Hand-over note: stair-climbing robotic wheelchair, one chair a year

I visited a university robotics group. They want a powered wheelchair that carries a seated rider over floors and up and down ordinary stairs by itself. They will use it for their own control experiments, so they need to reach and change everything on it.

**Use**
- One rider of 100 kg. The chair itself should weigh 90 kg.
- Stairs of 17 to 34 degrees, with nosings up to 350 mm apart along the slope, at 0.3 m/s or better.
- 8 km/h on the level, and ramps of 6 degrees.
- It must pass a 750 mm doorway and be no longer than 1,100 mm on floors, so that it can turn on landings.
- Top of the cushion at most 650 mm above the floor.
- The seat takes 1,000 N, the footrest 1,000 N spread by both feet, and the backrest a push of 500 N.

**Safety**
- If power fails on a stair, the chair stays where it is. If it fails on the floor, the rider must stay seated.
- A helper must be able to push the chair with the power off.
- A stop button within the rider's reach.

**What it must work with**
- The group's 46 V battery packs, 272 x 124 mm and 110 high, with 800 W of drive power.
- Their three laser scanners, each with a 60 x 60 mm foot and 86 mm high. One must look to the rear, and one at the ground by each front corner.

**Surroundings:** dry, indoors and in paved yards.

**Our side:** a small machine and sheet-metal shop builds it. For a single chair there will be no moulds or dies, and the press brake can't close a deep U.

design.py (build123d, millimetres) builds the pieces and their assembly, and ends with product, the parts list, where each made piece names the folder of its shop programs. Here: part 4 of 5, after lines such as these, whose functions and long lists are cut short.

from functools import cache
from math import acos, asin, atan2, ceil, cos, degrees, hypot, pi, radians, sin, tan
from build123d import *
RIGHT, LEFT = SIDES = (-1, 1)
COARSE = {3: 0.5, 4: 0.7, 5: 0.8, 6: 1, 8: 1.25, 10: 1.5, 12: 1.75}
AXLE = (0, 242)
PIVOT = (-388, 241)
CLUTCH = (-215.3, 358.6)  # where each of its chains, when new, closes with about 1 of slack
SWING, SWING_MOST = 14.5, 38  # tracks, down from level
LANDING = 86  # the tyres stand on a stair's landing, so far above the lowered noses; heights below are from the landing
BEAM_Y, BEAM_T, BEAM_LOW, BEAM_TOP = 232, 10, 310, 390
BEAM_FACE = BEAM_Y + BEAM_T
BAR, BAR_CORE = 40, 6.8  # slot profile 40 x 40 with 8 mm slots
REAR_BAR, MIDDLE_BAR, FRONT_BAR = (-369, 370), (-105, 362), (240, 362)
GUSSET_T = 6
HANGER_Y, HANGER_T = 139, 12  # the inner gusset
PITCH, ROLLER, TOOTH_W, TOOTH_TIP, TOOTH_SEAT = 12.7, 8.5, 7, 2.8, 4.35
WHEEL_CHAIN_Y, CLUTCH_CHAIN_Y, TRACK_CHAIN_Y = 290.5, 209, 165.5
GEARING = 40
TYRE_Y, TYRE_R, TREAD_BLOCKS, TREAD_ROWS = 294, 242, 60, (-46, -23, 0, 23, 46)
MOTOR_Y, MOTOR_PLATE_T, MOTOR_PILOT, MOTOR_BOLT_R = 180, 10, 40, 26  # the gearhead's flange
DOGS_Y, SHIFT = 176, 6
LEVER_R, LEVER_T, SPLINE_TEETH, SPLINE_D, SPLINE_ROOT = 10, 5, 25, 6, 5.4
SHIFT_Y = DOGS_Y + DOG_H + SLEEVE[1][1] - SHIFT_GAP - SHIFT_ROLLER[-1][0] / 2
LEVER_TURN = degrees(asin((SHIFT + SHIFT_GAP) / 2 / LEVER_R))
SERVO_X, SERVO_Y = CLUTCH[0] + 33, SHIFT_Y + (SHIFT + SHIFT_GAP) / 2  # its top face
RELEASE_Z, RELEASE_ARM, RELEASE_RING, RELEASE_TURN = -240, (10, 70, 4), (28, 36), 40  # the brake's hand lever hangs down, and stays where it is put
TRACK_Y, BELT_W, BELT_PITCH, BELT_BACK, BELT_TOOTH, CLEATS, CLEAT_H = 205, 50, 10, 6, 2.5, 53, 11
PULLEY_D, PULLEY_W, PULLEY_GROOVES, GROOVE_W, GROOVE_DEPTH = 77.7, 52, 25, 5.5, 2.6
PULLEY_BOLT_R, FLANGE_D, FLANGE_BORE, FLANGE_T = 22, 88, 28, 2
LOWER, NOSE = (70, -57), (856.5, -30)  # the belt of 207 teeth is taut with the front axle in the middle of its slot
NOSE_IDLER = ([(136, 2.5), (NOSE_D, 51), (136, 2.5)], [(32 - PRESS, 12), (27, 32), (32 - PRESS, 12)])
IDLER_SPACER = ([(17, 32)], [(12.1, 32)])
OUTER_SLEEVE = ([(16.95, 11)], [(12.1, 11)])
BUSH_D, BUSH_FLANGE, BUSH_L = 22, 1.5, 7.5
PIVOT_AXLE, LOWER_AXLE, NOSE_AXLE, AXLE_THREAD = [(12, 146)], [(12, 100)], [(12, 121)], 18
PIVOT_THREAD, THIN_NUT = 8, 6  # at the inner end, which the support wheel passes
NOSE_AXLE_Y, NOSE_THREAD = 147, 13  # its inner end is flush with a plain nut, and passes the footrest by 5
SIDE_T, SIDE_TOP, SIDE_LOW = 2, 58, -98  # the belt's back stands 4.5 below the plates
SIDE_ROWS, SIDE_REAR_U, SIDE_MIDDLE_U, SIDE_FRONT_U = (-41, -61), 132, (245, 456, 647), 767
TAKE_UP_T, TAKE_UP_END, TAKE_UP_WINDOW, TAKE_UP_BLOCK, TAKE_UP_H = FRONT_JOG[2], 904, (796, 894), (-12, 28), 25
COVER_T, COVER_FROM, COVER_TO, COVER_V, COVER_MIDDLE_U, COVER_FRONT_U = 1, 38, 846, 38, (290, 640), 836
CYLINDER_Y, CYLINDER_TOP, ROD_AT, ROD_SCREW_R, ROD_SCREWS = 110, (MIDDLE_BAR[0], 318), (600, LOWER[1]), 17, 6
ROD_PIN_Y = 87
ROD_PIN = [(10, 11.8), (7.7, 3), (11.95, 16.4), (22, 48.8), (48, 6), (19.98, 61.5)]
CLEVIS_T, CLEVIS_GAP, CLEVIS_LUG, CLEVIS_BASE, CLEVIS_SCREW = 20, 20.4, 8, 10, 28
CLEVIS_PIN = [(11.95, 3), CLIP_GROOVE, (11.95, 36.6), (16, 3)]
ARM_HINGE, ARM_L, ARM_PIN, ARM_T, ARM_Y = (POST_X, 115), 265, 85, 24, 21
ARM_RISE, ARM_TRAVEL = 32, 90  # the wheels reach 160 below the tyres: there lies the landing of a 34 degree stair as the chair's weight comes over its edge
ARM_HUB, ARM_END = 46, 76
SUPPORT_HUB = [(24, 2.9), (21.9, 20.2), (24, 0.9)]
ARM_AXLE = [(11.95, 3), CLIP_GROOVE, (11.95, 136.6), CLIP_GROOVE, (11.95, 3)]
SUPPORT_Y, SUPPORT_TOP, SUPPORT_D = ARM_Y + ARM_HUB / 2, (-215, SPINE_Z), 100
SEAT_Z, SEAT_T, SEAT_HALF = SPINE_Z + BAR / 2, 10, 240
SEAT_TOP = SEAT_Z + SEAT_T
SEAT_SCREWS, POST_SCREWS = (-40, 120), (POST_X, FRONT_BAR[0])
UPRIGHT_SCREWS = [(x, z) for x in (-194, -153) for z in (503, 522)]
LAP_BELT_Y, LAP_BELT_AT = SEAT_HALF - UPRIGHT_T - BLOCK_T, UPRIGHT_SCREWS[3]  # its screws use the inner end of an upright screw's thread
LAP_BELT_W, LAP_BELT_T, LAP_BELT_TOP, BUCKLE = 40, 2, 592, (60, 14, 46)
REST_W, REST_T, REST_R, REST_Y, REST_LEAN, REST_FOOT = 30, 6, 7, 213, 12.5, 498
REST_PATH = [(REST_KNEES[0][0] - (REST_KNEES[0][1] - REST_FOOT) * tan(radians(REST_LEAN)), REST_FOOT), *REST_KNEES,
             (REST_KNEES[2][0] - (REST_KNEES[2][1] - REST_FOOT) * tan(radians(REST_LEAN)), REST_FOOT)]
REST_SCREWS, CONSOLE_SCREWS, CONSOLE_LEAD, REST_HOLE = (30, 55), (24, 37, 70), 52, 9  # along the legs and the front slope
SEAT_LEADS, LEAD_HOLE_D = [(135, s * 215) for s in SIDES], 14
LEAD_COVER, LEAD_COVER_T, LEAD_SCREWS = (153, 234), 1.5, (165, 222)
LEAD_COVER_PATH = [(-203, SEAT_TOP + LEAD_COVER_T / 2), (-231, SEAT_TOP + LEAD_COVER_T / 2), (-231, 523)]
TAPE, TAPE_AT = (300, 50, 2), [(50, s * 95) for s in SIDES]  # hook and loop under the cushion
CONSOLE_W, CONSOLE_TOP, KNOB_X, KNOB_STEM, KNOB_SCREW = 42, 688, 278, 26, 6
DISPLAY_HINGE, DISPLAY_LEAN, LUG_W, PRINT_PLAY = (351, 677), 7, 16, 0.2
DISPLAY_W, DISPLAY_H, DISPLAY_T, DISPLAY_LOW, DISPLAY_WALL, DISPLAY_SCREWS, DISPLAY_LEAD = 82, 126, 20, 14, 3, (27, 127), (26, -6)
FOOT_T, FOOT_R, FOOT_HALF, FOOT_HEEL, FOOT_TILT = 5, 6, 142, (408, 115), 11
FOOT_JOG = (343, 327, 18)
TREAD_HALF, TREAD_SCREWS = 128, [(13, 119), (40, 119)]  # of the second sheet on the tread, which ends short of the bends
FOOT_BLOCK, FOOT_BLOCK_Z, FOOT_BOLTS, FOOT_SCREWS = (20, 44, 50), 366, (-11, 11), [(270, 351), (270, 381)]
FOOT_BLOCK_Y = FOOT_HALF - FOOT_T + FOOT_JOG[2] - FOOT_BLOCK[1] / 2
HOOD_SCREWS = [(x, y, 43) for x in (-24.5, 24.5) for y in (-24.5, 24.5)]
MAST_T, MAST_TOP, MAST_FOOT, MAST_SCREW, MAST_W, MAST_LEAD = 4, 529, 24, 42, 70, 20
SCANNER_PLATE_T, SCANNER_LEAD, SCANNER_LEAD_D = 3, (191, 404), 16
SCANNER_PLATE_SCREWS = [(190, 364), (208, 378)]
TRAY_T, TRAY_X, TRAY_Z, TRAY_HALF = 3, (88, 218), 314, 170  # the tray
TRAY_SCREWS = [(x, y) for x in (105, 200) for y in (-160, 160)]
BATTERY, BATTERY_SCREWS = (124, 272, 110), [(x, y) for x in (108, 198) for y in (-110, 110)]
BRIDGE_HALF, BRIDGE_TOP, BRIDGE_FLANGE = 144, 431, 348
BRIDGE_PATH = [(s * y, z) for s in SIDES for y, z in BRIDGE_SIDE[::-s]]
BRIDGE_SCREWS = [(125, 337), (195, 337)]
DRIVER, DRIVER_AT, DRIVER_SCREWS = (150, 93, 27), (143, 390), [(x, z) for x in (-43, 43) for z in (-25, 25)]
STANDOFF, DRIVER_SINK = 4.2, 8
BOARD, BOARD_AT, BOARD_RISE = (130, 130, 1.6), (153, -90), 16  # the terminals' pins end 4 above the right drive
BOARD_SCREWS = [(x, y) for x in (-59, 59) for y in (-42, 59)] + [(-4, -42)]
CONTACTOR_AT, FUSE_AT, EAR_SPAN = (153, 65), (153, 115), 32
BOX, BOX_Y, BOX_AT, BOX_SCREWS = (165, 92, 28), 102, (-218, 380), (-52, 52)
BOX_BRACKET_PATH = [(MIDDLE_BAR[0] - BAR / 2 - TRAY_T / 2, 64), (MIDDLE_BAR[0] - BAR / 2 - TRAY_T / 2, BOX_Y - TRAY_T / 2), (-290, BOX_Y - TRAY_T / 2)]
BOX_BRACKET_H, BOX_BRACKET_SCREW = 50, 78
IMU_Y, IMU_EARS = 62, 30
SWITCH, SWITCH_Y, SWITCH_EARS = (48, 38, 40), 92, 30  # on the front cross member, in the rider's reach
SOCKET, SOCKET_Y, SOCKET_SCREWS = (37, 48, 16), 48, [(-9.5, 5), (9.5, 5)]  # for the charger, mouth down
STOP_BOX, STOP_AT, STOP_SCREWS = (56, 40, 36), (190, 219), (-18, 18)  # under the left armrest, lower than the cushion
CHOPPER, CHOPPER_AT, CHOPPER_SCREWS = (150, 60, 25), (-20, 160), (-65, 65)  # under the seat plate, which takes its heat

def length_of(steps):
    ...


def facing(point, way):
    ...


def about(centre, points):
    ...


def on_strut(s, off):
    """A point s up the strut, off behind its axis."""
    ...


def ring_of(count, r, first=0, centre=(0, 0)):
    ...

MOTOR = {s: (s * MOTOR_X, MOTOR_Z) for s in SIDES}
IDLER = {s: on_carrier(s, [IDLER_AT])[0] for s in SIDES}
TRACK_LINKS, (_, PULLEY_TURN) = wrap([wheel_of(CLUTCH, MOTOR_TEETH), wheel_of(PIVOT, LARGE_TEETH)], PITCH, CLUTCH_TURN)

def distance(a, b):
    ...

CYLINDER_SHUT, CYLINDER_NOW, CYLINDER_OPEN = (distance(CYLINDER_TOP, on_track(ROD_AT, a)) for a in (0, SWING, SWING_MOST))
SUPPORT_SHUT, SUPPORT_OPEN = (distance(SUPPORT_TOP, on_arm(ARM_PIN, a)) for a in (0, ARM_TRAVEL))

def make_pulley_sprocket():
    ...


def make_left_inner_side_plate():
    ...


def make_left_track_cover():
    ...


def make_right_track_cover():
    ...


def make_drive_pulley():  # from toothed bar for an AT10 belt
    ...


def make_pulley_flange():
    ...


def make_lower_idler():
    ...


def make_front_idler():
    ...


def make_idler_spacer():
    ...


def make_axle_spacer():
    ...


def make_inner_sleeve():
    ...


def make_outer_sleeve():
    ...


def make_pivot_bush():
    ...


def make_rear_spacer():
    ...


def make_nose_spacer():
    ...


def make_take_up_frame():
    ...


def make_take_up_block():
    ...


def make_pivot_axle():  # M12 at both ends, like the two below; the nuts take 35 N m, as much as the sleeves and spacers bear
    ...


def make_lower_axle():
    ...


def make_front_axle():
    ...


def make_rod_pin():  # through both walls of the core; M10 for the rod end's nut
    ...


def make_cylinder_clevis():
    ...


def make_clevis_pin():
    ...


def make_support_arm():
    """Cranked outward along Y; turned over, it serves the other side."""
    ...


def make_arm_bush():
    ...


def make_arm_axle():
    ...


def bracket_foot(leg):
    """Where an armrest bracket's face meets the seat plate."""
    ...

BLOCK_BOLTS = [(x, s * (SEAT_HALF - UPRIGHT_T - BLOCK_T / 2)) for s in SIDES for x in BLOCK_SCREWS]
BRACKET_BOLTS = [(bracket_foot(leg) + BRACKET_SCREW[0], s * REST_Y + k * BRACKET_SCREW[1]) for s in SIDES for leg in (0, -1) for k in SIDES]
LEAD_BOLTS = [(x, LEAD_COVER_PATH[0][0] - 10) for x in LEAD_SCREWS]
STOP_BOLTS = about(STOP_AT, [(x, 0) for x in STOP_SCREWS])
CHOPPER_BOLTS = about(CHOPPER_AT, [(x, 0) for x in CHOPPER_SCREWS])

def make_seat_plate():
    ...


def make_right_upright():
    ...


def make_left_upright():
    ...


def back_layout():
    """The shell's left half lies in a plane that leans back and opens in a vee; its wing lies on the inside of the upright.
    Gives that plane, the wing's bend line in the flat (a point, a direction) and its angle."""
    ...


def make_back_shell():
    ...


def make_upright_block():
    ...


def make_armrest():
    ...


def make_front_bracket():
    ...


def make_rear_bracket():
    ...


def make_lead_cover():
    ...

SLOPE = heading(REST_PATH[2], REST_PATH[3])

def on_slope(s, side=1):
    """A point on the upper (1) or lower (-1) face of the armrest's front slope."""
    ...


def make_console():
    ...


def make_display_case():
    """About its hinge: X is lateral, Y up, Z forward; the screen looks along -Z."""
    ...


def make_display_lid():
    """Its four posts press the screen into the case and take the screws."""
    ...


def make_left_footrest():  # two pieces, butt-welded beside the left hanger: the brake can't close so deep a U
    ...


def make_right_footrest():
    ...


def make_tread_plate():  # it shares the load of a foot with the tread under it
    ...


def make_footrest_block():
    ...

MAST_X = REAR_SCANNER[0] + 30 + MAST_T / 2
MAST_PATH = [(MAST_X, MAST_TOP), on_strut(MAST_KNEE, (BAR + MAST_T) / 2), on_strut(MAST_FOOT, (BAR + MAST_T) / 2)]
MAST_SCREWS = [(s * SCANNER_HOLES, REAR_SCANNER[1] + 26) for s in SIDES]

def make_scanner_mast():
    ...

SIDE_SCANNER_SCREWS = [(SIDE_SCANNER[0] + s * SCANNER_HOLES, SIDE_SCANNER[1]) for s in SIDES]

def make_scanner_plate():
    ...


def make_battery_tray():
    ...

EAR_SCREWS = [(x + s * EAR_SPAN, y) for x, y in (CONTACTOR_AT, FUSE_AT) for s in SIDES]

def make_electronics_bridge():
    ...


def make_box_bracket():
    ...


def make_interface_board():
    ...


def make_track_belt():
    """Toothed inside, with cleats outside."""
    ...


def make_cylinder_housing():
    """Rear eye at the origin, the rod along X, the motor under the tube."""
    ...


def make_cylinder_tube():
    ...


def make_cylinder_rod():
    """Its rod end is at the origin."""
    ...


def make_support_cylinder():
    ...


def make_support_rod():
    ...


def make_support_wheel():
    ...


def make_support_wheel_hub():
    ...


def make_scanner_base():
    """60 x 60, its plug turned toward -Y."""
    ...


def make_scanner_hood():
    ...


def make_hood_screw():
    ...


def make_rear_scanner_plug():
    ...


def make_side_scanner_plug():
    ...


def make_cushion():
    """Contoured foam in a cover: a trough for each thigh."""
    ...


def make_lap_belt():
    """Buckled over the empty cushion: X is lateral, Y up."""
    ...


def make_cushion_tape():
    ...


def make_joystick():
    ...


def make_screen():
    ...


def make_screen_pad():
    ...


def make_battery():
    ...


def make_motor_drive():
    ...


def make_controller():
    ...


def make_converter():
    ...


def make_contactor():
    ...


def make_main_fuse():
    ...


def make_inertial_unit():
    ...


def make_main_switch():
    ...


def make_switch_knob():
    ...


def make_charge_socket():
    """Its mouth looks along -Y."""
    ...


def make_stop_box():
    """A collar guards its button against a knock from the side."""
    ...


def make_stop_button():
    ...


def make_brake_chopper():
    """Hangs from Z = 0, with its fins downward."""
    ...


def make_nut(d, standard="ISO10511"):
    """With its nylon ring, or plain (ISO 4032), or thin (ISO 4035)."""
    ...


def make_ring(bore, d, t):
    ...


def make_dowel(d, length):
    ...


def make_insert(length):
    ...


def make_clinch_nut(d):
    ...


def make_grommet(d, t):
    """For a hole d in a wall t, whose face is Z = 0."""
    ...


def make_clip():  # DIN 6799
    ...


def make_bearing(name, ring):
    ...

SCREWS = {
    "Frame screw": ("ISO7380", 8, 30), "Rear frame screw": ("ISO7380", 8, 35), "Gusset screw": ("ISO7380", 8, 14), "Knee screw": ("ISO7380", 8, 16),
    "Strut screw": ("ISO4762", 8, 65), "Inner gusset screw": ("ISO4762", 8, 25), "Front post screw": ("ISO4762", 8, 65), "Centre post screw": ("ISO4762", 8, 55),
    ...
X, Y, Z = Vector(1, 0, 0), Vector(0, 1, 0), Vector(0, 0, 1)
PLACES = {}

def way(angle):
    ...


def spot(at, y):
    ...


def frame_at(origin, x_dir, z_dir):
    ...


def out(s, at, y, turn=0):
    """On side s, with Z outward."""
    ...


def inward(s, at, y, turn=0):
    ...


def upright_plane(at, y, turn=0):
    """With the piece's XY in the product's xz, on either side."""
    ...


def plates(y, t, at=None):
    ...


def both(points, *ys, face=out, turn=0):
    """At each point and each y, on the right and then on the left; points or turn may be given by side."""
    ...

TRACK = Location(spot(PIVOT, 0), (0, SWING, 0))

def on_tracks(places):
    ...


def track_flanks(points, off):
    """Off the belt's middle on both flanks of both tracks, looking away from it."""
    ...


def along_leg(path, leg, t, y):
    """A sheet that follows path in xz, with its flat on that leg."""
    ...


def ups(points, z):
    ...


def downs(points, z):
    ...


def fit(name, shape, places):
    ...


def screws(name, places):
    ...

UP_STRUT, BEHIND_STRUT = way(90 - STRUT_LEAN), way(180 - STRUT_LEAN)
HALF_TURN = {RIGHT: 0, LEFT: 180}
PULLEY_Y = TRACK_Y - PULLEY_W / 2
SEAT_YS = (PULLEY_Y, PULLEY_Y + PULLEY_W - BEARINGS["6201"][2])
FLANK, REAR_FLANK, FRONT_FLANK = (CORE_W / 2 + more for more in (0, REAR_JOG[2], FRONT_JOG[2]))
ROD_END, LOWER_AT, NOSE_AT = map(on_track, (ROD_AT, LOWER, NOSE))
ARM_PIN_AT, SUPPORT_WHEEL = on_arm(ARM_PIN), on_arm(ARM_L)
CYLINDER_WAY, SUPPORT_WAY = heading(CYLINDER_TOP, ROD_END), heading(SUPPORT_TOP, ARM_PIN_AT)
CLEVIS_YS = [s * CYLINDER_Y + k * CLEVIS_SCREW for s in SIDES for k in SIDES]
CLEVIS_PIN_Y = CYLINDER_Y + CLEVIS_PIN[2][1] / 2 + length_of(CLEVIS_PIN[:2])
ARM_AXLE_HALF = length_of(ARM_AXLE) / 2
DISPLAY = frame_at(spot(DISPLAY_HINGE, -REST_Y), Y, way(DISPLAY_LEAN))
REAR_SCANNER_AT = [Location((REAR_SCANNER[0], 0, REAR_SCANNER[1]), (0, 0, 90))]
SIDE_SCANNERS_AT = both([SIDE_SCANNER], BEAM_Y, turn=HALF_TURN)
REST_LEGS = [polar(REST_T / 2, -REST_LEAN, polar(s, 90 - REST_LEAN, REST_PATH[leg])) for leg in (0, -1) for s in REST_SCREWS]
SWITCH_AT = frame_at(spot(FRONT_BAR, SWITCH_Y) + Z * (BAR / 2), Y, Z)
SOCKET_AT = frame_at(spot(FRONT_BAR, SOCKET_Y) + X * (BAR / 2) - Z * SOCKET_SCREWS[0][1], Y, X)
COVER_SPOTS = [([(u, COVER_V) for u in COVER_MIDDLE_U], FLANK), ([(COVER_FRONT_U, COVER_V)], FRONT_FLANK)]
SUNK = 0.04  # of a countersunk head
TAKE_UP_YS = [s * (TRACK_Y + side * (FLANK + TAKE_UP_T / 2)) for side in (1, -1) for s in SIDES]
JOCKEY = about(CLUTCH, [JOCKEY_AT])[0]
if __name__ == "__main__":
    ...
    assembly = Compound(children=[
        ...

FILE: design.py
        *fit("Left inner side plate", make_left_inner_side_plate(), [TRACK * inward(LEFT, (0, 0), TRACK_Y - FLANK)]),  # Left inner side plate
        *fit("Right track cover", make_right_track_cover(), [TRACK * Pos(0, -TRACK_Y, SIDE_TOP + COVER_T)]),  # Right track cover
        *fit("Left track cover", make_left_track_cover(), [TRACK * Pos(0, TRACK_Y, SIDE_TOP + COVER_T)]),  # Left track cover
        *fit("Rear spacer", make_rear_spacer(), track_flanks([(SIDE_REAR_U, v) for v in SIDE_ROWS], FLANK)),  # Rear spacer
        *fit("Take-up frame", make_take_up_frame(), on_tracks(upright_plane((0, 0), y + TAKE_UP_T / 2) for y in TAKE_UP_YS)),  # Take-up frame
        *fit("Take-up block", make_take_up_block(), [at * Pos(NOSE) for at in PLACES["Take-up frame"]]),  # Take-up block
        *screws("Take-up screw", on_tracks(facing((TAKE_UP_END, y, NOSE[1]), X) for y in TAKE_UP_YS)),  # Take-up screw
        *screws("Rear side screw", track_flanks([(SIDE_REAR_U, v) for v in SIDE_ROWS], REAR_FLANK + SIDE_T)),  # Rear side screw
        *screws("Middle side screw", track_flanks([(u, v) for u in SIDE_MIDDLE_U for v in SIDE_ROWS], FLANK + SIDE_T)),  # Middle side screw
        *screws("Front side screw", track_flanks([(SIDE_FRONT_U, v) for v in SIDE_ROWS], FRONT_FLANK + SIDE_T)),  # Front side screw
        *fit("Cover nut", make_clinch_nut(4), [at * Rot(180, 0, 0) for points, off in COVER_SPOTS for at in track_flanks(points, off)]),  # Cover nut
        *screws("Cover screw", [at for points, off in COVER_SPOTS for at in track_flanks(points, off + SIDE_T + COVER_T)]),  # Cover screw
        *fit("Pivot bush", make_pivot_bush(), [at * Rot(180, 0, 0) for at in track_flanks([(0, 0)], REAR_FLANK + SIDE_T + BUSH_FLANGE)]),  # Pivot bush
        *fit("Track belt", make_track_belt(), on_tracks(plates(TRACK_Y, 0))),  # Track belt
        *fit("Drive pulley", make_drive_pulley(), both([PIVOT], PULLEY_Y, turn=PULLEY_TURN)),  # Drive pulley
        *fit("Pulley flange", make_pulley_flange(), both([PIVOT], PULLEY_Y - FLANGE_T, PULLEY_Y + PULLEY_W, turn=PULLEY_TURN)),  # Pulley flange
        *fit("Pulley sprocket", make_pulley_sprocket(), both([PIVOT], TRACK_CHAIN_Y - TOOTH_W / 2, turn=PULLEY_TURN)),  # Pulley sprocket
        *screws("Sprocket screw", both(ring_of(4, PULLEY_BOLT_R, PULLEY_TURN, PIVOT), TRACK_CHAIN_Y - TOOTH_W / 2, face=inward)),  # Sprocket screw
        *screws("Flange screw", both(ring_of(4, PULLEY_BOLT_R, PULLEY_TURN, PIVOT), PULLEY_Y + PULLEY_W + FLANGE_T)),  # Flange screw
        *fit("Lower idler", make_lower_idler(), on_tracks(both([LOWER], PULLEY_Y))),  # Lower idler
        *fit("Front idler", make_front_idler(), on_tracks(both([NOSE], TRACK_Y - length_of(NOSE_IDLER[0]) / 2))),  # Front idler
        *fit("Track bearing outer ring", make_bearing("6201", "outer"), on_tracks(both([(0, 0), LOWER, NOSE], *SEAT_YS))),  # Track bearing outer ring
        *fit("Track bearing inner ring", make_bearing("6201", "inner"), PLACES["Track bearing outer ring"]),  # Track bearing inner ring
        *fit("Idler spacer", make_idler_spacer(), on_tracks(both([(0, 0), LOWER, NOSE], TRACK_Y - length_of(IDLER_SPACER[0]) / 2))),  # Idler spacer
        *fit("Inner sleeve", make_inner_sleeve(), both([PIVOT], HANGER_Y + HANGER_T)),  # Inner sleeve
        *fit("Outer sleeve", make_outer_sleeve(), both([PIVOT], PULLEY_Y + PULLEY_W, BEAM_FACE + GUSSET_T)),  # Outer sleeve
        *fit("Pivot axle", make_pivot_axle(), both([PIVOT], HANGER_Y - THIN_NUT - 1)),  # Pivot axle
        *fit("Pivot washer", make_ring(13, 24, 2.5), both([PIVOT], BEAM_FACE + GUSSET_T + length_of(OUTER_SLEEVE[0]))),  # Pivot washer
        *fit("Pivot nut", make_nut(12), [at * Pos(0, 0, 2.5) for at in PLACES["Pivot washer"]]),  # Pivot nut
        *fit("Inner pivot nut", make_nut(12, "ISO4035"), both([PIVOT], HANGER_Y, face=inward)),  # Inner pivot nut
        *fit("Lower axle", make_lower_axle(), on_tracks(both([LOWER], TRACK_Y - length_of(LOWER_AXLE) / 2))),  # Lower axle
        *fit("Lower shim", make_ring(12.1, 18, 1), track_flanks([LOWER], PULLEY_W / 2)),  # Lower shim
        *fit("Lower washer", make_ring(13, 24, 2.5), track_flanks([LOWER], FLANK)),  # Lower washer
        *fit("Lower nut", make_nut(12), [at * Pos(0, 0, 2.5) for at in PLACES["Lower washer"]]),  # Lower nut
        *fit("Front axle", make_front_axle(), on_tracks(both([NOSE], NOSE_AXLE_Y))),  # Front axle
        *fit("Nose spacer", make_nose_spacer(), track_flanks([NOSE], PULLEY_W / 2)),  # Nose spacer
        *fit("Front washer", make_ring(13, 24, 2.5), track_flanks([NOSE], FRONT_FLANK + SIDE_T)),  # Front washer
        *fit("Front axle nut", make_nut(12), [at * Pos(0, 0, 2.5) for at in PLACES["Front washer"][:2]]),  # Front axle nut
        *fit("Inner axle nut", make_nut(12, "ISO4032"), [at * Pos(0, 0, 2.5) for at in PLACES["Front washer"][2:]]),  # Inner axle nut

        *fit("Rod pin", make_rod_pin(), on_tracks(both([ROD_AT], ROD_PIN_Y, turn=90))),  # Rod pin
        *screws("Rod pin screw", on_tracks(both(ring_of(ROD_SCREWS, ROD_SCREW_R, 90, ROD_AT), ROD_PIN_Y + length_of(ROD_PIN[:4]), face=inward))),  # Rod pin screw
        *fit("Rod washer", make_ring(10.5, 20, 2), both([ROD_END], ROD_PIN_Y + length_of(ROD_PIN[:2]), face=inward)),  # Rod washer
        *fit("Rod nut", make_nut(10), [at * Pos(0, 0, 2) for at in PLACES["Rod washer"]]),  # Rod nut
        *fit("Cylinder clevis", make_cylinder_clevis(), [frame_at(spot(MIDDLE_BAR, s * CYLINDER_Y) - Z * (BAR / 2), Y, X) for s in SIDES]),  # Cylinder clevis
        *screws("Clevis screw", downs([(MIDDLE_BAR[0], y) for y in CLEVIS_YS], MIDDLE_BAR[1] - BAR / 2 - CLEVIS_BASE)),  # Clevis screw
        *fit("Clevis pin", make_clevis_pin(), both([CYLINDER_TOP], CLEVIS_PIN_Y, face=inward)),  # Clevis pin
        *fit("Clevis clip", make_clip(), both([CYLINDER_TOP], CLEVIS_PIN_Y - CLEVIS_PIN[0][1], face=inward, turn=0)),  # Clevis clip
        *fit("Cylinder housing", make_cylinder_housing(), [upright_plane(CYLINDER_TOP, s * CYLINDER_Y, CYLINDER_WAY) for s in SIDES]),  # Cylinder housing
        *fit("Cylinder tube", make_cylinder_tube(), PLACES["Cylinder housing"]),  # Cylinder tube
        *fit("Cylinder rod", make_cylinder_rod(), [at * Pos(CYLINDER_NOW, 0, 0) for at in PLACES["Cylinder housing"]]),  # Cylinder rod

        *fit("Support arm", make_support_arm(), [frame_at(spot(ARM_HINGE, s * ARM_Y), way(180 - ARM_RISE), way(180 - ARM_RISE).cross(Y * s)) for s in SIDES]),  # Support arm
        *fit("Arm bush", make_arm_bush(), both([ARM_HINGE], ARM_Y)),  # Arm bush
        *fit("Arm shim", make_ring(12.1, 18, 1), both([ARM_HINGE], BAR / 2, ARM_Y + ARM_HUB + 0.2)),  # Arm shim
        *fit("Axle spacer", make_axle_spacer(), both([SUPPORT_TOP], BAR / 2, SUPPORT_Y + 8)),  # Axle spacer
        *fit("Arm axle", make_arm_axle(), [upright_plane(at, ARM_AXLE_HALF) for at in (ARM_HINGE, SUPPORT_TOP)]),  # Arm axle
        *fit("Arm clip", make_clip(), both([ARM_HINGE, SUPPORT_TOP], ARM_AXLE[2][1] / 2, turn=90)),  # Arm clip
        *fit("Arm pin", make_dowel(10, 45), both([ARM_PIN_AT], ARM_Y + 0.5)),  # Arm pin
        *fit("Support cylinder", make_support_cylinder(), [upright_plane(SUPPORT_TOP, s * SUPPORT_Y, SUPPORT_WAY) for s in SIDES]),  # Support cylinder
        *fit("Support rod", make_support_rod(), [at * Pos(SUPPORT_SHUT, 0, 0) for at in PLACES["Support cylinder"]]),  # Support rod
        *fit("Support wheel", make_support_wheel(), both([SUPPORT_WHEEL], ARM_Y + ARM_END)),  # Support wheel
        *fit("Support wheel hub", make_support_wheel_hub(), PLACES["Support wheel"]),  # Support wheel hub
        *screws("Support wheel screw", both([SUPPORT_WHEEL], ARM_Y + ARM_END + length_of(SUPPORT_HUB))),  # Support wheel screw

        *fit("Seat plate", make_seat_plate(), ups([(0, 0)], SEAT_Z)),  # Seat plate
        *screws("Seat screw", ups([(x, 0) for x in SEAT_SCREWS], SEAT_TOP - SUNK)),  # Seat screw
        *screws("Post screw", ups([(x, 0) for x in POST_SCREWS], SEAT_TOP - SUNK)),  # Post screw
        *fit("Cushion", make_cushion(), ups([(0, 0)], SEAT_TOP)),  # Cushion
        *fit("Cushion tape", make_cushion_tape(), ups(TAPE_AT, SEAT_TOP)),  # Cushion tape
        *fit("Upright block", make_upright_block(), ups([(0, y) for _, y in BLOCK_BOLTS[::2]], SEAT_TOP)),  # Upright block
        *screws("Block screw", downs(BLOCK_BOLTS, SEAT_Z)),  # Block screw
        *fit("Lap belt", make_lap_belt(), [frame_at((LAP_BELT_AT[0], 0, 0), Y, X)]),  # Lap belt
        *screws("Lap belt screw", both([LAP_BELT_AT], LAP_BELT_Y - LAP_BELT_T, face=inward)),  # Lap belt screw
        *fit("Right upright", make_right_upright(), [frame_at((0, -SEAT_HALF, SEAT_TOP), Z, Y)]),  # Right upright
        *fit("Left upright", make_left_upright(), [frame_at((0, SEAT_HALF, SEAT_TOP), Z, -Y)]),  # Left upright
        *fit("Back shell", make_back_shell(), [back_layout()[0].location]),  # Back shell
        *screws("Upright screw", both(UPRIGHT_SCREWS, SEAT_HALF)),  # Upright screw
        *fit("Armrest", make_armrest(), [along_leg(REST_PATH, 1, REST_T, s * REST_Y) for s in SIDES]),  # Armrest
        *fit("Armrest grommet", make_grommet(REST_HOLE, REST_T), [facing(spot(on_slope(CONSOLE_LEAD, -1), -REST_Y), way(SLOPE - 90))]),  # Armrest grommet
        *fit("Seat grommet", make_grommet(LEAD_HOLE_D, SEAT_T), ups(SEAT_LEADS, SEAT_TOP)),  # Seat grommet
        *fit("Rear bracket", make_rear_bracket(), [upright_plane((bracket_foot(0), SEAT_TOP), s * REST_Y) for s in SIDES]),  # Rear bracket
        *fit("Front bracket", make_front_bracket(), [upright_plane((bracket_foot(-1), SEAT_TOP), s * REST_Y) for s in SIDES]),  # Front bracket
        *screws("Bracket screw", downs(BRACKET_BOLTS, SEAT_Z)),  # Bracket screw
        *screws("Armrest screw", [facing(spot(at, s * REST_Y), way(-REST_LEAN)) for s in SIDES for at in REST_LEGS]),  # Armrest screw
        *fit("Lead cover", make_lead_cover(), [frame_at((0, LEAD_COVER_PATH[0][0], SEAT_TOP), -Y, Z)]),  # Lead cover
        *screws("Lead cover screw", ups(LEAD_BOLTS, SEAT_TOP + LEAD_COVER_T)),  # Lead cover screw
        *fit("Console", make_console(), [upright_plane((0, 0), -REST_Y)]),  # Console
        *fit("Console insert", make_insert(8), [facing(spot(on_slope(s), -REST_Y), way(SLOPE - 90)) for s in CONSOLE_SCREWS]),  # Console insert
        *screws("Console screw", [facing(spot(on_slope(s, -1), -REST_Y), way(SLOPE - 90)) for s in CONSOLE_SCREWS]),  # Console screw
        *fit("Joystick", make_joystick(), ups([(KNOB_X, -REST_Y)], CONSOLE_TOP)),  # Joystick
        *fit("Joystick insert", make_insert(6), [inward(RIGHT, (KNOB_X, CONSOLE_TOP - KNOB_SCREW), REST_Y - CONSOLE_W / 2)]),  # Joystick insert
        *screws("Joystick screw", PLACES["Joystick insert"]),  # Joystick screw
        *fit("Display case", make_display_case(), [DISPLAY]),  # Display case
        *fit("Display lid", make_display_lid(), [DISPLAY]),  # Display lid
        *fit("Screen", make_screen(), [DISPLAY]),  # Screen
        *fit("Screen pad", make_screen_pad(), [DISPLAY]),  # Screen pad
        *screws("Display screw", [DISPLAY * facing((s * DISPLAY_W / 2, y, -2), (s, 0, 0)) for s in SIDES for y in DISPLAY_SCREWS]),  # Display screw
        *fit("Display washer", make_ring(4.3, 9, 0.8), [out(RIGHT, DISPLAY_HINGE, REST_Y + CONSOLE_W / 2), inward(RIGHT, DISPLAY_HINGE, REST_Y - CONSOLE_W / 2)]),  # Display washer
        *screws("Display bolt", [PLACES["Display washer"][0] * Pos(0, 0, 0.8)]),  # Display bolt
        *fit("Display nut", make_nut(4), [PLACES["Display washer"][1] * Pos(0, 0, 0.8)]),  # Display nut
        *fit("Stop box", make_stop_box(), ups([STOP_AT], SEAT_TOP)),  # Stop box
        *fit("Stop button", make_stop_button(), ups([STOP_AT], SEAT_TOP + STOP_BOX[2])),  # Stop button
        *screws("Stop box screw", downs(STOP_BOLTS, SEAT_Z)),  # Stop box screw
        *fit("Brake chopper", make_brake_chopper(), ups([CHOPPER_AT], SEAT_Z)),  # Brake chopper
        *screws("Chopper screw", ups(CHOPPER_BOLTS, SEAT_TOP - SUNK / 2)),  # Chopper screw
        *fit("Right footrest", make_right_footrest(), [Location(spot(FOOT_HEEL, 0), (0, -FOOT_TILT, 0))]),  # Right footrest
        *fit("Left footrest", make_left_footrest(), PLACES["Right footrest"]),  # Left footrest
        *fit("Tread plate", make_tread_plate(), [PLACES["Right footrest"][0] * Pos(0, 0, FOOT_T)]),  # Tread plate
        *screws("Tread screw", [at * Pos(x, s * y, FOOT_T - SUNK / 2) for at in PLACES["Tread plate"] for x, y in TREAD_SCREWS for s in SIDES]),  # Tread screw
        *fit("Footrest block", make_footrest_block(), [frame_at((FOOT_SCREWS[0][0], s * FOOT_BLOCK_Y, FOOT_BLOCK_Z), X * s, Z) for s in SIDES]),  # Footrest block
        *screws("Footrest block screw", [at * Pos(0, 0, FOOT_BLOCK[0]) for at in PLACES["Front nut"]]),  # Footrest block screw
        *screws("Footrest screw", both(FOOT_SCREWS, FOOT_HALF + FOOT_JOG[2])),  # Footrest screw

        *fit("Scanner mast", make_scanner_mast(), [along_leg(MAST_PATH, 0, MAST_T, 0)]),  # Scanner mast
        *screws("Mast screw", [facing(spot(on_strut(MAST_SCREW, BAR / 2 + MAST_T), 0), BEHIND_STRUT)]),  # Mast screw
        *fit("Scanner plate", make_scanner_plate(), plates(BEAM_Y - SCANNER_PLATE_T, SCANNER_PLATE_T)),  # Scanner plate
        *fit("Scanner grommet", make_grommet(SCANNER_LEAD_D, SCANNER_PLATE_T), both([SCANNER_LEAD], BEAM_Y - SCANNER_PLATE_T, face=inward)),  # Scanner grommet
        *screws("Scanner plate screw", both(SCANNER_PLATE_SCREWS, BEAM_Y - SCANNER_PLATE_T, face=inward)),  # Scanner plate screw
        *fit("Scanner base", make_scanner_base(), SIDE_SCANNERS_AT + REAR_SCANNER_AT),  # Scanner base
        *fit("Scanner hood", make_scanner_hood(), PLACES["Scanner base"]),  # Scanner hood
        *fit("Hood screw", make_hood_screw(), [hood * Pos(at) for hood in PLACES["Scanner hood"] for at in HOOD_SCREWS]),  # Hood screw
        *fit("Side scanner plug", make_side_scanner_plug(), SIDE_SCANNERS_AT),  # Side scanner plug
        *fit("Rear scanner plug", make_rear_scanner_plug(), REAR_SCANNER_AT),  # Rear scanner plug
        *screws("Side scanner screw", both(SIDE_SCANNER_SCREWS, BEAM_Y - SCANNER_PLATE_T, face=inward)),  # Side scanner screw
        *screws("Rear scanner screw", [facing((MAST_X + MAST_T / 2, y, z), X) for y, z in MAST_SCREWS]),  # Rear scanner screw
        *fit("Battery tray", make_battery_tray(), ups([(0, 0)], TRAY_Z - TRAY_T)),  # Battery tray
        *fit("Tray nut", make_clinch_nut(6), ups(TRAY_SCREWS, TRAY_Z + TRAY_T)),  # Tray nut
        *screws("Tray screw", downs(TRAY_SCREWS, TRAY_Z - TRAY_T)),  # Tray screw
        *fit("Battery", make_battery(), ups([(sum(TRAY_X) / 2, 0)], TRAY_Z)),  # Battery
        *screws("Battery screw", downs(BATTERY_SCREWS, TRAY_Z - TRAY_T)),  # Battery screw
        *fit("Electronics bridge", make_electronics_bridge(), [frame_at((0, BRIDGE_PATH[3][0], BRIDGE_TOP - TRAY_T), Y, Z)]),  # Electronics bridge
        *fit("Bridge nut", make_clinch_nut(4), downs(EAR_SCREWS, BRIDGE_TOP - TRAY_T) + both(about(DRIVER_AT, DRIVER_SCREWS), BRIDGE_HALF - TRAY_T, face=inward)),  # Bridge nut
        *fit("Flange nut", make_clinch_nut(6), both(BRIDGE_SCREWS, BEAM_Y - TRAY_T, face=inward)),  # Flange nut
        *screws("Bridge screw", both(BRIDGE_SCREWS, BEAM_FACE - SUNK)),  # Bridge screw
        *fit("Motor drive", make_motor_drive(), both([DRIVER_AT], BRIDGE_HALF, turn=HALF_TURN)),  # Motor drive
        *screws("Drive screw", both(about(DRIVER_AT, DRIVER_SCREWS), BRIDGE_HALF + DRIVER[2] - DRIVER_SINK)),  # Drive screw
        *fit("Board standoff", make_ring(3, STANDOFF, BOARD_RISE), ups(about(BOARD_AT, BOARD_SCREWS), BRIDGE_TOP - TRAY_T)),  # Board standoff
        *fit("Interface board", make_interface_board(), ups([BOARD_AT], BRIDGE_TOP - TRAY_T + BOARD_RISE)),  # Interface board
        *screws("Board screw", ups(about(BOARD_AT, BOARD_SCREWS), BRIDGE_TOP - TRAY_T + BOARD_RISE + BOARD[2])),  # Board screw
        *fit("Contactor", make_contactor(), ups([CONTACTOR_AT], BRIDGE_TOP)),  # Contactor
        *fit("Main fuse", make_main_fuse(), ups([FUSE_AT], BRIDGE_TOP)),  # Main fuse
        *screws("Ear screw", ups(EAR_SCREWS, BRIDGE_TOP + 3)),  # Ear screw
        *fit("Box bracket", make_box_bracket(), [frame_at((BOX_BRACKET_PATH[1][0], s * BOX_Y, MIDDLE_BAR[1]), -X, Y * -s) for s in SIDES]),  # Box bracket
        *screws("Box bracket screw", [facing(spot(MIDDLE_BAR, s * BOX_BRACKET_SCREW) - X * (BAR / 2 + TRAY_T), -X) for s in SIDES]),  # Box bracket screw
        *fit("Controller", make_controller(), [out(RIGHT, BOX_AT, BOX_Y)]),  # Controller
        *fit("Converter", make_converter(), [out(LEFT, BOX_AT, BOX_Y, 180)]),  # Converter
        *screws("Box screw", both([(BOX_AT[0] + x, MIDDLE_BAR[1]) for x in BOX_SCREWS], BOX_Y - TRAY_T, face=inward)),  # Box screw
        *fit("Inertial unit", make_inertial_unit(), [frame_at(spot(MIDDLE_BAR, IMU_Y) + Z * (BAR / 2), Y, Z)]),  # Inertial unit
        *screws("Inertial unit screw", ups([(MIDDLE_BAR[0], IMU_Y + s * IMU_EARS) for s in SIDES], MIDDLE_BAR[1] + BAR / 2 + 3)),  # Inertial unit screw
        *fit("Main switch", make_main_switch(), [SWITCH_AT]),  # Main switch
        *fit("Switch knob", make_switch_knob(), [SWITCH_AT * facing((0, -SWITCH[1] / 2, SWITCH[2] / 2), (0, -1, 0))]),  # Switch knob
        *screws("Switch screw", [at * Pos(0, 0, 3) for at in PLACES["Switch nut"]]),  # Switch screw
        *fit("Charge socket", make_charge_socket(), [SOCKET_AT]),  # Charge socket
        *screws("Socket screw", [at * Pos(0, 0, SOCKET[2]) for at in PLACES["Socket nut"]]),  # Socket screw
    ])


# ---------------------------------------------------------------- product

NAME = {RIGHT: "right", LEFT: "left"}


def from_floor(point):
    return list(Vector(point) + Z * LANDING)


def every(name):
    return [f"{name}-{k + 1}" for k in range(len(PLACES[name]))]


def place_of(copy):
    name, _, k = copy.rpartition("-")
    return PLACES[name][int(k) - 1]


def of(s, *names):
    """The copies on side s; a name that starts with ~ is a handed piece."""
    names = [name.replace("~", NAME[s].title() + " ") for name in names]
    return [copy for name in names for copy in every(name) if place_of(copy).position.Y * s > 1]


def near(at, copies):
    """Those on the axis at (x, z)."""
    return [copy for copy in copies if distance(at, (place_of(copy).position.X, place_of(copy).position.Z)) < 1]


def flank(s, side, *names):
    """The copies on the outer (1) or inner (-1) flank of a track."""
    return [copy for copy in of(s, *names) if (abs(place_of(copy).position.Y) - TRACK_Y) * side > 0]


def put(copies, source=None, travel=150):
    return {"put": copies if isinstance(copies, list) else [copies], **({"from": list(source), "travel": travel} if source else {})}


def drive_in(copies, travel=None):
    """Screws, nuts, washers and pins, each along its own axis."""
    ways = {}
    for copy in copies:
        ways.setdefault(tuple(round(v, 6) for v in Plane(place_of(copy)).z_dir), []).append(copy)
    return [put(group, source, travel or max(SCREWS.get(c.rpartition("-")[0], (0, 0, 20))[2] for c in group) + 5) for source, group in ways.items()]


def aside(name, steps, source, travel=150):
    return [{"group": name, "steps": steps}, put("@" + name, source, travel)]


def slid_in(copies, source):
    """Slot nuts, the farthest first."""
    return [put(copy, source, 620) for copy in sorted(copies, key=lambda c: place_of(c).position.dot(source))]


def bearing(s, name, at, k):
    return [near(at, of(s, f"{name} bearing {ring} ring"))[k] for ring in ("outer", "inner")]


def radial(copy):
    return put(copy, Plane(place_of(copy)).x_dir, 12)


def hood_screws(k):
    return every("Hood screw")[k * len(HOOD_SCREWS):(k + 1) * len(HOOD_SCREWS)]


def side_steps(s):
    n, o = NAME[s], Y * s
    hub = [put(of(s, "Hub shaft")), radial(*of(s, "Hub key")), put(of(s, "Wheel sprocket"), -o, 70)]
    carrier = [put(of(s, "Wheel carrier")), *[put(clip, o, 30) for clip in of(s, "Hub clip")], put(bearing(s, "Hub", AXLE, 0), -o, 30), put(of(s, "Hub spacer"), o, 30),
               put(bearing(s, "Hub", AXLE, 1), o, 30), put(bearing(s, "Drive", MOTOR[s], 0), o, 30),
               *aside(f"{n} hub", hub, o, 70), put(of(s, "Hub nut"), -o, 20),
               put(of(s, "Idler slide"), -o, 30), *drive_in(of(s, "Draw screw")), *drive_in(of(s, "Idler washer")),
               *aside(f"{n} idler", [put(of(s, "Idler sprocket", "Idler bearing")), put(of(s, "Idler eccentric"), o, 25)], o, 40), *drive_in(of(s, "Idler screw"))]
    gearmotor = [put(of(s, *GEARMOTOR)), put(of(s, "Motor plate"), o, 50), *drive_in(of(s, "Gearhead screw"))]
    free_half = [put(of(s, "Clutch hub", "Clutch sleeve")), put(of(s, "Output sprocket"), -o, 40), put(of(s, "Clutch bush"), -o, 40)]
    shaft = [put(of(s, "Clutch shaft")), radial(*of(s, "Clutch key")), put(of(s, "Input sprocket"), o, 40), *drive_in(of(s, "Sprocket set screw")),
             put(of(s, "Clutch spring"), -o, 70), *aside(f"{n} dog clutch", free_half, -o, 70)]
    servo = [put(of(s, "Servo mount")), put(of(s, "Servo", "Servo spline"), -X, 50), *drive_in(of(s, "Servo screw")), put(of(s, "Shift lever"), -X, 20),
             *drive_in(of(s, "Lever washer")), *drive_in(of(s, "Lever screw", "Shift pin"))]
    inner_plate = [put(of(s, "~inner clutch plate")), put(bearing(s, "Clutch", CLUTCH, 0), o, 20), put(of(s, "Jockey nut"), -o, 20),
                   *[put(copy, o, 30) for copy in of(s, "Jockey sleeve", "Jockey roller", "Jockey washer")], *drive_in(of(s, "Jockey screw"))]
    clutch = [put(of(s, "~outer clutch plate")), put(bearing(s, "Clutch", CLUTCH, 1), -o, 20), put(of(s, "Clutch plate nut"), -o, 20),
              *aside(f"{n} clutch shaft", shaft, -o, 30),
              put(of(s, "Clutch post", "Sensor block"), -o, 90), *drive_in(of(s, "Sensor block screw")), *drive_in(of(s, "Clutch sensor"), 40),
              *aside(f"{n} inner plate", inner_plate, -o, 30), *drive_in(of(s, "Clutch post screw")),
              *aside(f"{n} servo", servo, Z, 80), *drive_in(of(s, "Servo mount screw"))]
    gearhead_screw, shaft_screw = of(s, "Coupling screw")
    drive_shaft = [put(of(s, "Drive shaft")), radial(*of(s, "Drive key")), put(of(s, "Coupling sprocket"), -o, 40), *drive_in([shaft_screw])]
    scanner = [put(of(s, "Scanner plate")), *drive_in(of(s, "Scanner grommet")), put(of(s, "Scanner base", "Scanner hood", "Side scanner plug") + hood_screws(SIDES.index(s)), o, 50),
               *drive_in(of(s, "Side scanner screw"))]
    return [put(of(s, "~beam")), *drive_in(of(s, "Carrier dowel", "Bar dowel", "Block dowel")), *aside(f"{n} carrier", carrier, o, 30), *drive_in(of(s, "Carrier screw")),
            *aside(f"{n} drive shaft", drive_shaft, -o, 100), radial(*of(s, "Sprocket key")), put(of(s, "Motor sprocket"), o, 40),
            put(of(s, "End washer"), o, 20), *drive_in(of(s, "Shaft screw")),
            put(of(s, "Motor post"), -o, 50), *aside(f"{n} gearmotor", gearmotor, -o, 50), *drive_in(of(s, "Motor post screw")), *drive_in([gearhead_screw]),
            *aside(f"{n} clutch", clutch, -o, 50), *drive_in(of(s, "Clutch plate screw")),
            {"put": of(s, "~wheel chain", "~clutch chain"), "in_place": "wound"},  # each chain is laid round its sprockets and closed by a joining link
            *aside(f"{n} scanner", scanner, Z, 120), *drive_in(of(s, "Scanner plate screw"))]


def track_steps(s):
    n, o, u, v = NAME[s], Y * s, way(-SWING), way(90 - SWING)

    def roller(name, at):
        return [put(of(s, name)), put(bearing(s, "Track", at, 0), -o, 30), put(near(at, of(s, "Idler spacer")), o, 60), put(bearing(s, "Track", at, 1), o, 30)]

    def plate(name, side):
        steps = [put(of(s, f"~{name} side plate")), put(flank(s, side, "Pivot bush"), o * side, 20), *drive_in(flank(s, side, "Cover nut"))]
        return [put(flank(s, side, "Rear spacer", "Take-up frame"), o * side, 30), *aside(f"{n} {name} side", steps, o * side, 60),
                *drive_in(flank(s, side, "Rear side screw", "Middle side screw", "Front side screw"))]

    inner_flange, outer_flange = of(s, "Pulley flange")
    pulley = [*roller("Drive pulley", PIVOT), put(inner_flange, -o, 20), put(of(s, "Pulley sprocket"), -o, 20), put(outer_flange, o, 20),
              *drive_in(of(s, "Sprocket screw", "Flange screw"))]
    return [put(of(s, "Track core")), put(of(s, "Slide rail"), -v, 30), *drive_in(of(s, "Rail screw")),
            *aside(f"{n} lower idler", roller("Lower idler", LOWER_AT), -u, 80), put(of(s, "Lower shim"), -u, 50),
            put(of(s, "Lower axle"), o, 100), *drive_in(of(s, "Lower washer")), *drive_in(of(s, "Lower nut")),
            *plate("inner", -1), put(of(s, "Rod pin"), -o, 80), *drive_in(of(s, "Rod pin screw")),
            put(of(s, "Inner sleeve"), o, 100), *aside(f"{n} pulley", pulley, o, 100), put(flank(s, -1, "Take-up block"), o, 100),
            *aside(f"{n} front idler", [*roller("Front idler", NOSE_AT), *drive_in(of(s, "Nose spacer"))], u, 150), put(flank(s, 1, "Take-up block"), o, 30),
            {"put": of(s, "Track belt"), "in_place": "wound"},  # endless: slipped on from the side, then drawn taut by the take-up screws
            put(of(s, "Outer sleeve")[0], o, 30), *plate("outer", 1), put(of(s, "Outer sleeve")[1], o, 30),
            put(of(s, "Front axle"), o, 140), *drive_in(of(s, "Take-up screw", "Front washer")), *drive_in(of(s, "Front axle nut", "Inner axle nut")),
            put(of(s, "~track cover"), v, 120), *drive_in(of(s, "Cover screw")),
            put(of(s, "Cylinder housing", "Cylinder tube", "Cylinder rod"), -o, 50), *drive_in(of(s, "Rod washer")), *drive_in(of(s, "Rod nut"))]


def hang_track(s):
    n, o = NAME[s], Y * s
    return [*aside(f"{n} track", track_steps(s), -Z, 300), put(of(s, "Inner pivot nut"), -X, 70), put(of(s, "Pivot axle"), o, 170),
            *drive_in(of(s, "Pivot washer")), *drive_in(of(s, "Pivot nut")),
            {"put": of(s, "Track chain"), "in_place": "wound"},  # closed by a joining link
            {"put": of(s, "Clevis pin"), "path": [list(-o * 54), list(-Z * 450)]}, put(of(s, "Clevis clip"), -X, 25)]


def support_steps(s):
    n, o = NAME[s], Y * s
    arm = [put(of(s, "Support arm")), put(of(s, "Arm bush"), o, 60), put(of(s, "Support cylinder", "Support rod"), -way(SUPPORT_WAY), 50), put(of(s, "Arm pin"), -o, 60),
           put(of(s, "Support wheel", "Support wheel hub"), o, 40), *drive_in(of(s, "Support wheel screw"))]
    shims, spacers = of(s, "Arm shim"), near(SUPPORT_TOP, of(s, "Axle spacer"))
    return [put([shims[0], spacers[0]], o, 60), *aside(f"{n} support", arm, -Z, 400), put([shims[1], spacers[1]], o, 25)]


def order():
    rear, middle, front = every("Cross member")
    strut = [put("Strut-1"), *slid_in(every("Strut nut"), UP_STRUT)]
    hangers = [step for s in SIDES for step in aside(f"{NAME[s]} inner gusset", [put(of(s, "Inner gusset")), *drive_in(of(s, "Gusset dowel"))], Y * -s, 30)]
    rear_bar = [put(rear), *slid_in(every("Rear nut"), Y), *aside("strut", strut, UP_STRUT), put(["Spreader-1", *every("Gusset block")], -UP_STRUT, 50),
                *drive_in(every("Strut screw") + every("Gusset block screw")), *hangers, *drive_in(every("Inner gusset screw"))]
    post = [put("Centre post-1"), *slid_in(every("Post nut"), Z)]
    boxes = [step for s, box in zip(SIDES, ("Controller-1", "Converter-1")) for step in aside(f"{NAME[s]} box",
             [put(of(s, "Box bracket")), put(box, Y * s), *drive_in(of(s, "Box screw"))], -X, 60)]
    middle_bar = [put(middle), *slid_in(every("Middle nut") + every("Small nut") + every("Guide nut"), Y), *aside("centre post", post, -X, 60), put("Spreader-2", X, 20),
                  *drive_in(every("Centre post screw")), put(every("Chain guide"), Z, 20), *drive_in(every("Guide screw")), put(every("Cylinder clevis"), -Z, 50),
                  *drive_in(every("Clevis screw")), *boxes, *drive_in(every("Box bracket screw")), put("Inertial unit-1", Z, 50), *drive_in(every("Inertial unit screw"))]
    front_bar = [put(front), *slid_in(every("Front nut") + every("Switch nut") + every("Socket nut"), Y), put("Front post-1", Z, 50), put("Spreader-3", -Z, 20),
                 *drive_in(every("Front post screw")), put([*every("Footrest block"), "Charge socket-1"], X, 50), put(["Main switch-1", "Switch knob-1"], Z, 50),
                 *drive_in(every("Footrest block screw") + every("Socket screw") + every("Switch screw"))]
    bridge = [put("Electronics bridge-1"), *drive_in(every("Bridge nut") + every("Tray nut") + every("Flange nut")), put(every("Board standoff"), -Z, 25),
              put(every("Motor drive"), Z, 100), *drive_in(every("Drive screw")), put("Interface board-1", Z, 50), *drive_in(every("Board screw")),
              put(["Contactor-1", "Main fuse-1"], Z, 50), *drive_in(every("Ear screw"))]
    tray = [put("Battery tray-1"), put("Battery-1", Z, 150), *drive_in(every("Battery screw"))]
    display = [put("Display case-1"), *[put(copy, way(DISPLAY_LEAN), 30) for copy in ("Screen-1", "Screen pad-1", "Display lid-1")], *drive_in(every("Display screw"))]
    console = [put("Console-1"), put(every("Console insert"), way(SLOPE - 90), 20), *drive_in(["Joystick insert-1"]), put("Joystick-1", Z, 30),
               *drive_in(["Joystick screw-1"]), *aside("display", display, Z, 50), *drive_in(every("Display washer")), *drive_in(["Display bolt-1"]), *drive_in(["Display nut-1"])]
    backrest = [put("Back shell-1"), put("Right upright-1", -Y, 50), put("Left upright-1", Y, 50)]
    rests = [step for s in SIDES for step in aside(f"{NAME[s]} armrest",
             [put(of(s, "Armrest")), put(of(s, "Rear bracket", "Front bracket"), Y * s, 50), *drive_in(of(s, "Armrest screw"))], Z, 100)]
    seat = [put("Seat plate-1"), put(every("Upright block"), Z, 50), *drive_in(every("Block screw")),
            put("Lap belt-1", Z, 50), *drive_in(every("Lap belt screw")), put("Lead cover-1", Z, 50),
            *drive_in(every("Lead cover screw") + every("Seat grommet")), *rests,
            *drive_in(every("Bracket screw") + every("Armrest grommet")), *aside("backrest", backrest, Z, 100), *drive_in(every("Upright screw")),
            *aside("console", console, way(SLOPE + 90), 60), *drive_in(every("Console screw")),
            put(["Stop box-1", "Stop button-1"], Y, 60), put("Brake chopper-1", -Z, 40), *drive_in(every("Stop box screw") + every("Chopper screw"))]
    mast = [put("Scanner mast-1"), put(["Scanner base-3", "Scanner hood-3", "Rear scanner plug-1", *hood_screws(2)], -X, 60), *drive_in(every("Rear scanner screw"))]
    spine = [put("Spine-1"), *slid_in(every("Spine nut"), -X)]
    return [*side_steps(RIGHT), *aside("rear bar", rear_bar, Y, 200), *aside("middle bar", middle_bar, Y, 400), *aside("front bar", front_bar, Y, 400),
            *aside("left side", side_steps(LEFT), Y, 400),
            *[put(of(s, "Outer gusset"), Y * s, 50) for s in SIDES],
            *drive_in([c for name in ("Frame screw", "Rear frame screw", "Gusset screw", "Lower gusset screw") for c in every(name)]),
            *aside("spine", spine, Z, 60), *[put(of(s, "Knee plate"), Y * s, 40) for s in SIDES], *drive_in(every("Knee clip")),
            *drive_in(every("Knee screw") + ["Eye washer-1"]), *drive_in(["Eye bolt-1"]),
            *aside("bridge", bridge, -Z, 200), *drive_in(every("Bridge screw")), *aside("tray", tray, -Z, 200), *drive_in(every("Tray screw")),
            *each_side(support_steps), put(every("Arm axle"), -Y, 150), put(every("Arm clip"), -Z, 25), *each_side(hang_track),
            *aside("mast", mast, BEHIND_STRUT, 80), *drive_in(every("Mast screw")), *aside("seat", seat, Z, 150), *drive_in(every("Seat screw") + every("Post screw")),
            *aside("footrest", [put("Right footrest-1"), put("Left footrest-1", Y, 30), put("Tread plate-1", way(90 + FOOT_TILT), 30),
                                *drive_in(every("Tread screw"))], X, 200), *drive_in(every("Footrest screw")),
            *[put(of(s, "Rim", "Tyre"), Y * s, 120) for s in SIDES], *drive_in(every("Wheel screw")),
            put(every("Cushion tape"), Z, 20), {"put": ["Cushion-1"], "path": [list(Z * 5), list(X * 450)]}]


GEARMOTOR = ("Gearhead", "Gearhead shaft", "Motor", "Rotor", "Brake", "Release lever", "Encoder")


def bodies(s):
    rings, fixed = of(s, "Track bearing outer ring"), of(s, "Track bearing inner ring", "Idler spacer", "Nose spacer")
    return {f"{NAME[s]} {name}": copies for name, copies in {
        "wheel": of(s, "Hub shaft", "Hub key", "Hub nut", "Hub spacer", "Hub bearing inner ring", "Wheel sprocket", "Rim", "Tyre", "Wheel screw"),
        "idler sprocket": of(s, "Idler sprocket"),
        "drive shaft": of(s, "Drive shaft", "Drive key", "Sprocket key", "Drive bearing inner ring", "Motor sprocket", "End washer", "Shaft screw", "Coupling sprocket",
            "Coupling screw", "Gearhead shaft"),
        "rotor": of(s, "Rotor"),
        "brake release": of(s, "Release lever"),
        "clutch shaft": of(s, "Clutch shaft", "Clutch key", "Clutch bearing inner ring", "Input sprocket", "Sprocket set screw", "Clutch spring"),
        "clutch hub": of(s, "Clutch hub", "Clutch bush", "Output sprocket"),
        "clutch": of(s, "Clutch sleeve"),
        "jockey roller": of(s, "Jockey roller"),
        "shift lever": of(s, "Servo spline", "Shift lever", "Lever washer", "Lever screw", "Shift pin"),
        "track": of(s, "Track core", "Slide rail", "Rail screw", "~outer side plate", "~inner side plate", "~track cover", "Rear spacer", "Take-up frame",
                    "Take-up block", "Take-up screw", "Inner axle nut",
                    "Rear side screw", "Middle side screw", "Front side screw", "Cover nut", "Cover screw", "Pivot bush", "Track belt", "Lower axle", "Lower shim",
                    "Lower washer", "Lower nut", "Front axle", "Front washer", "Front axle nut", "Rod pin", "Rod pin screw", "Rod washer", "Rod nut")
        + near(LOWER_AT, fixed) + near(NOSE_AT, fixed),
        "pulley": of(s, "Drive pulley", "Pulley flange", "Pulley sprocket", "Sprocket screw", "Flange screw") + near(PIVOT, rings),
        "lower idler": of(s, "Lower idler") + near(LOWER_AT, rings),
        "front idler": of(s, "Front idler") + near(NOSE_AT, rings),
        "cylinder": of(s, "Cylinder housing", "Cylinder tube"),
        "rod": of(s, "Cylinder rod"),
        "support arm": of(s, "Support arm", "Arm bush", "Arm pin", "Support wheel hub", "Support wheel screw"),
        "support wheel": of(s, "Support wheel"),
        "support cylinder": of(s, "Support cylinder"),
        "support rod": of(s, "Support rod"),
    }.items()}


def joints(s):
    n = NAME[s]

    def joint(body, on, at, axis=Y, kind="hinge", name=None, **more):
        return {"name": f"{n} {name or body}", "type": kind, "on": on if on == "frame" else f"{n} {on}", "moves": f"{n} {body}", "at": from_floor(at), "axis": list(axis),
                **more}

    return [
        joint("wheel", "frame", spot(AXLE, s * TYRE_Y)),
        joint("idler sprocket", "frame", spot(IDLER[s], s * WHEEL_CHAIN_Y)),
        joint("drive shaft", "frame", spot(MOTOR[s], s * BEAM_FACE)),
        joint("rotor", "frame", spot(MOTOR[s], s * 30)),
        joint("brake release", "frame", spot(MOTOR[s], s * (MOTOR_Y + RELEASE_Z)), Y * s, range=[0, RELEASE_TURN], holds_by=of(s, "Brake", "Release lever")),
        joint("clutch shaft", "frame", spot(CLUTCH, s * DOGS_Y)),
        joint("clutch hub", "frame", spot(CLUTCH, s * TRACK_CHAIN_Y)),  # it runs on the clutch shaft
        joint("clutch", "clutch shaft", spot(CLUTCH, s * SHIFT_Y), Y * s, "slide", range=[0, SHIFT]),
        joint("shift lever", "frame", (SERVO_X, s * SERVO_Y, CLUTCH[1] + LEVER_R), X * s, range=[0, 2 * LEVER_TURN]),
        joint("jockey roller", "frame", spot(JOCKEY, s * TRACK_CHAIN_Y)),
        joint("track", "frame", spot(PIVOT, s * TRACK_Y), name="swing", range=[-SWING, SWING_MOST - SWING]),
        joint("pulley", "track", spot(PIVOT, s * TRACK_Y)),  # it runs on the frame's pivot axle, as the track does
        joint("lower idler", "track", spot(LOWER_AT, s * TRACK_Y)),
        joint("front idler", "track", spot(NOSE_AT, s * TRACK_Y)),
        joint("cylinder", "frame", spot(CYLINDER_TOP, s * CYLINDER_Y)),
        joint("rod", "cylinder", spot(ROD_END, s * CYLINDER_Y), way(CYLINDER_WAY), "slide", range=[CYLINDER_SHUT - CYLINDER_NOW, CYLINDER_OPEN - CYLINDER_NOW]),
        joint("support arm", "frame", spot(ARM_HINGE, s * SUPPORT_Y), -Y, range=[0, ARM_TRAVEL]),
        joint("support wheel", "support arm", spot(SUPPORT_WHEEL, s * (ARM_Y + ARM_END + 17))),
        joint("support cylinder", "frame", spot(SUPPORT_TOP, s * SUPPORT_Y)),
        joint("support rod", "support cylinder", spot(ARM_PIN_AT, s * SUPPORT_Y), way(SUPPORT_WAY), "slide", range=[0, SUPPORT_OPEN - SUPPORT_SHUT]),
    ]


def couples(s):
    def couple(follows, drive, between, belt=None, **more):
        return {"follows": f"{NAME[s]} {follows}", "drive": f"{NAME[s]} {drive}", "between": of(s, *between), **({"belt": of(s, belt)[0]} if belt else more)}

    return [
        couple("drive shaft", "wheel", ("Motor sprocket", "Wheel sprocket"), "~wheel chain"),
        couple("idler sprocket", "wheel", ("Idler sprocket", "Wheel sprocket"), "~wheel chain"),
        couple("rotor", "drive shaft", ("Rotor", "Gearhead shaft"), ratio=GEARING, unit=True),
        couple("clutch shaft", "drive shaft", ("Input sprocket", "Coupling sprocket"), "~clutch chain"),
        couple("pulley", "clutch hub", ("Pulley sprocket", "Output sprocket"), "Track chain"),
        couple("lower idler", "pulley", ("Lower idler", "Drive pulley"), "Track belt"),
        couple("front idler", "pulley", ("Front idler", "Drive pulley"), "Track belt"),
    ]


INSERTS = {"Board standoff": "Electronics bridge", "Bridge nut": "Electronics bridge", "Tray nut": "Electronics bridge", "Flange nut": "Electronics bridge",
           "Console insert": "Console", "Joystick insert": "Console"}  # the last two are knurled and melted in


def presses(s):
    rings = of(s, "Track bearing outer ring")
    seats = [(of(s, "Hub bearing outer ring", "Drive bearing outer ring"), "Wheel carrier"), (of(s, "Carrier dowel", "Bar dowel", "Block dowel"), "~beam"),
             (near(PIVOT, rings), "Drive pulley"), (near(LOWER_AT, rings), "Lower idler"), (near(NOSE_AT, rings), "Front idler"),
             (of(s, "Clutch bearing outer ring")[:1], "~inner clutch plate"), (of(s, "Clutch bearing outer ring")[1:], "~outer clutch plate"),
             (of(s, "Clutch bearing inner ring"), "Clutch shaft"), (of(s, "Gusset dowel"), "Inner gusset"), (of(s, "Arm bush", "Arm pin"), "Support arm"),
             (flank(s, 1, "Pivot bush", "Cover nut"), "~outer side plate"), (flank(s, -1, "Pivot bush", "Cover nut"), "~inner side plate")]
    return [[copy, of(s, host)[0], "press"] for copies, host in seats for copy in copies]


def made(material, finish, *names):
    return {name: {"folder": name.lower().replace(" ", "_").replace("-", "_"), "material": material, "finish": finish} for name in names}


def bought(name, *pieces, **more):
    return {piece: {"bought": name, **more} for piece in pieces}


def unit(name, parts):
    return {piece: {"bought": name, "material": material, "finish": finish, "grams": grams, **({"threads": threads} if threads else {})} for piece,
            (material, finish, grams, *threads) in parts.items()}


def thread(d, start, end, male=False, pitch=None):
    return {"male": male, "d": d, "pitch": pitch or COARSE[d], "from": list(start), "to": list(end)}


def threads(d, points, z0, z1):
    return [thread(d, (x, y, z0), (x, y, z1)) for x, y in points]
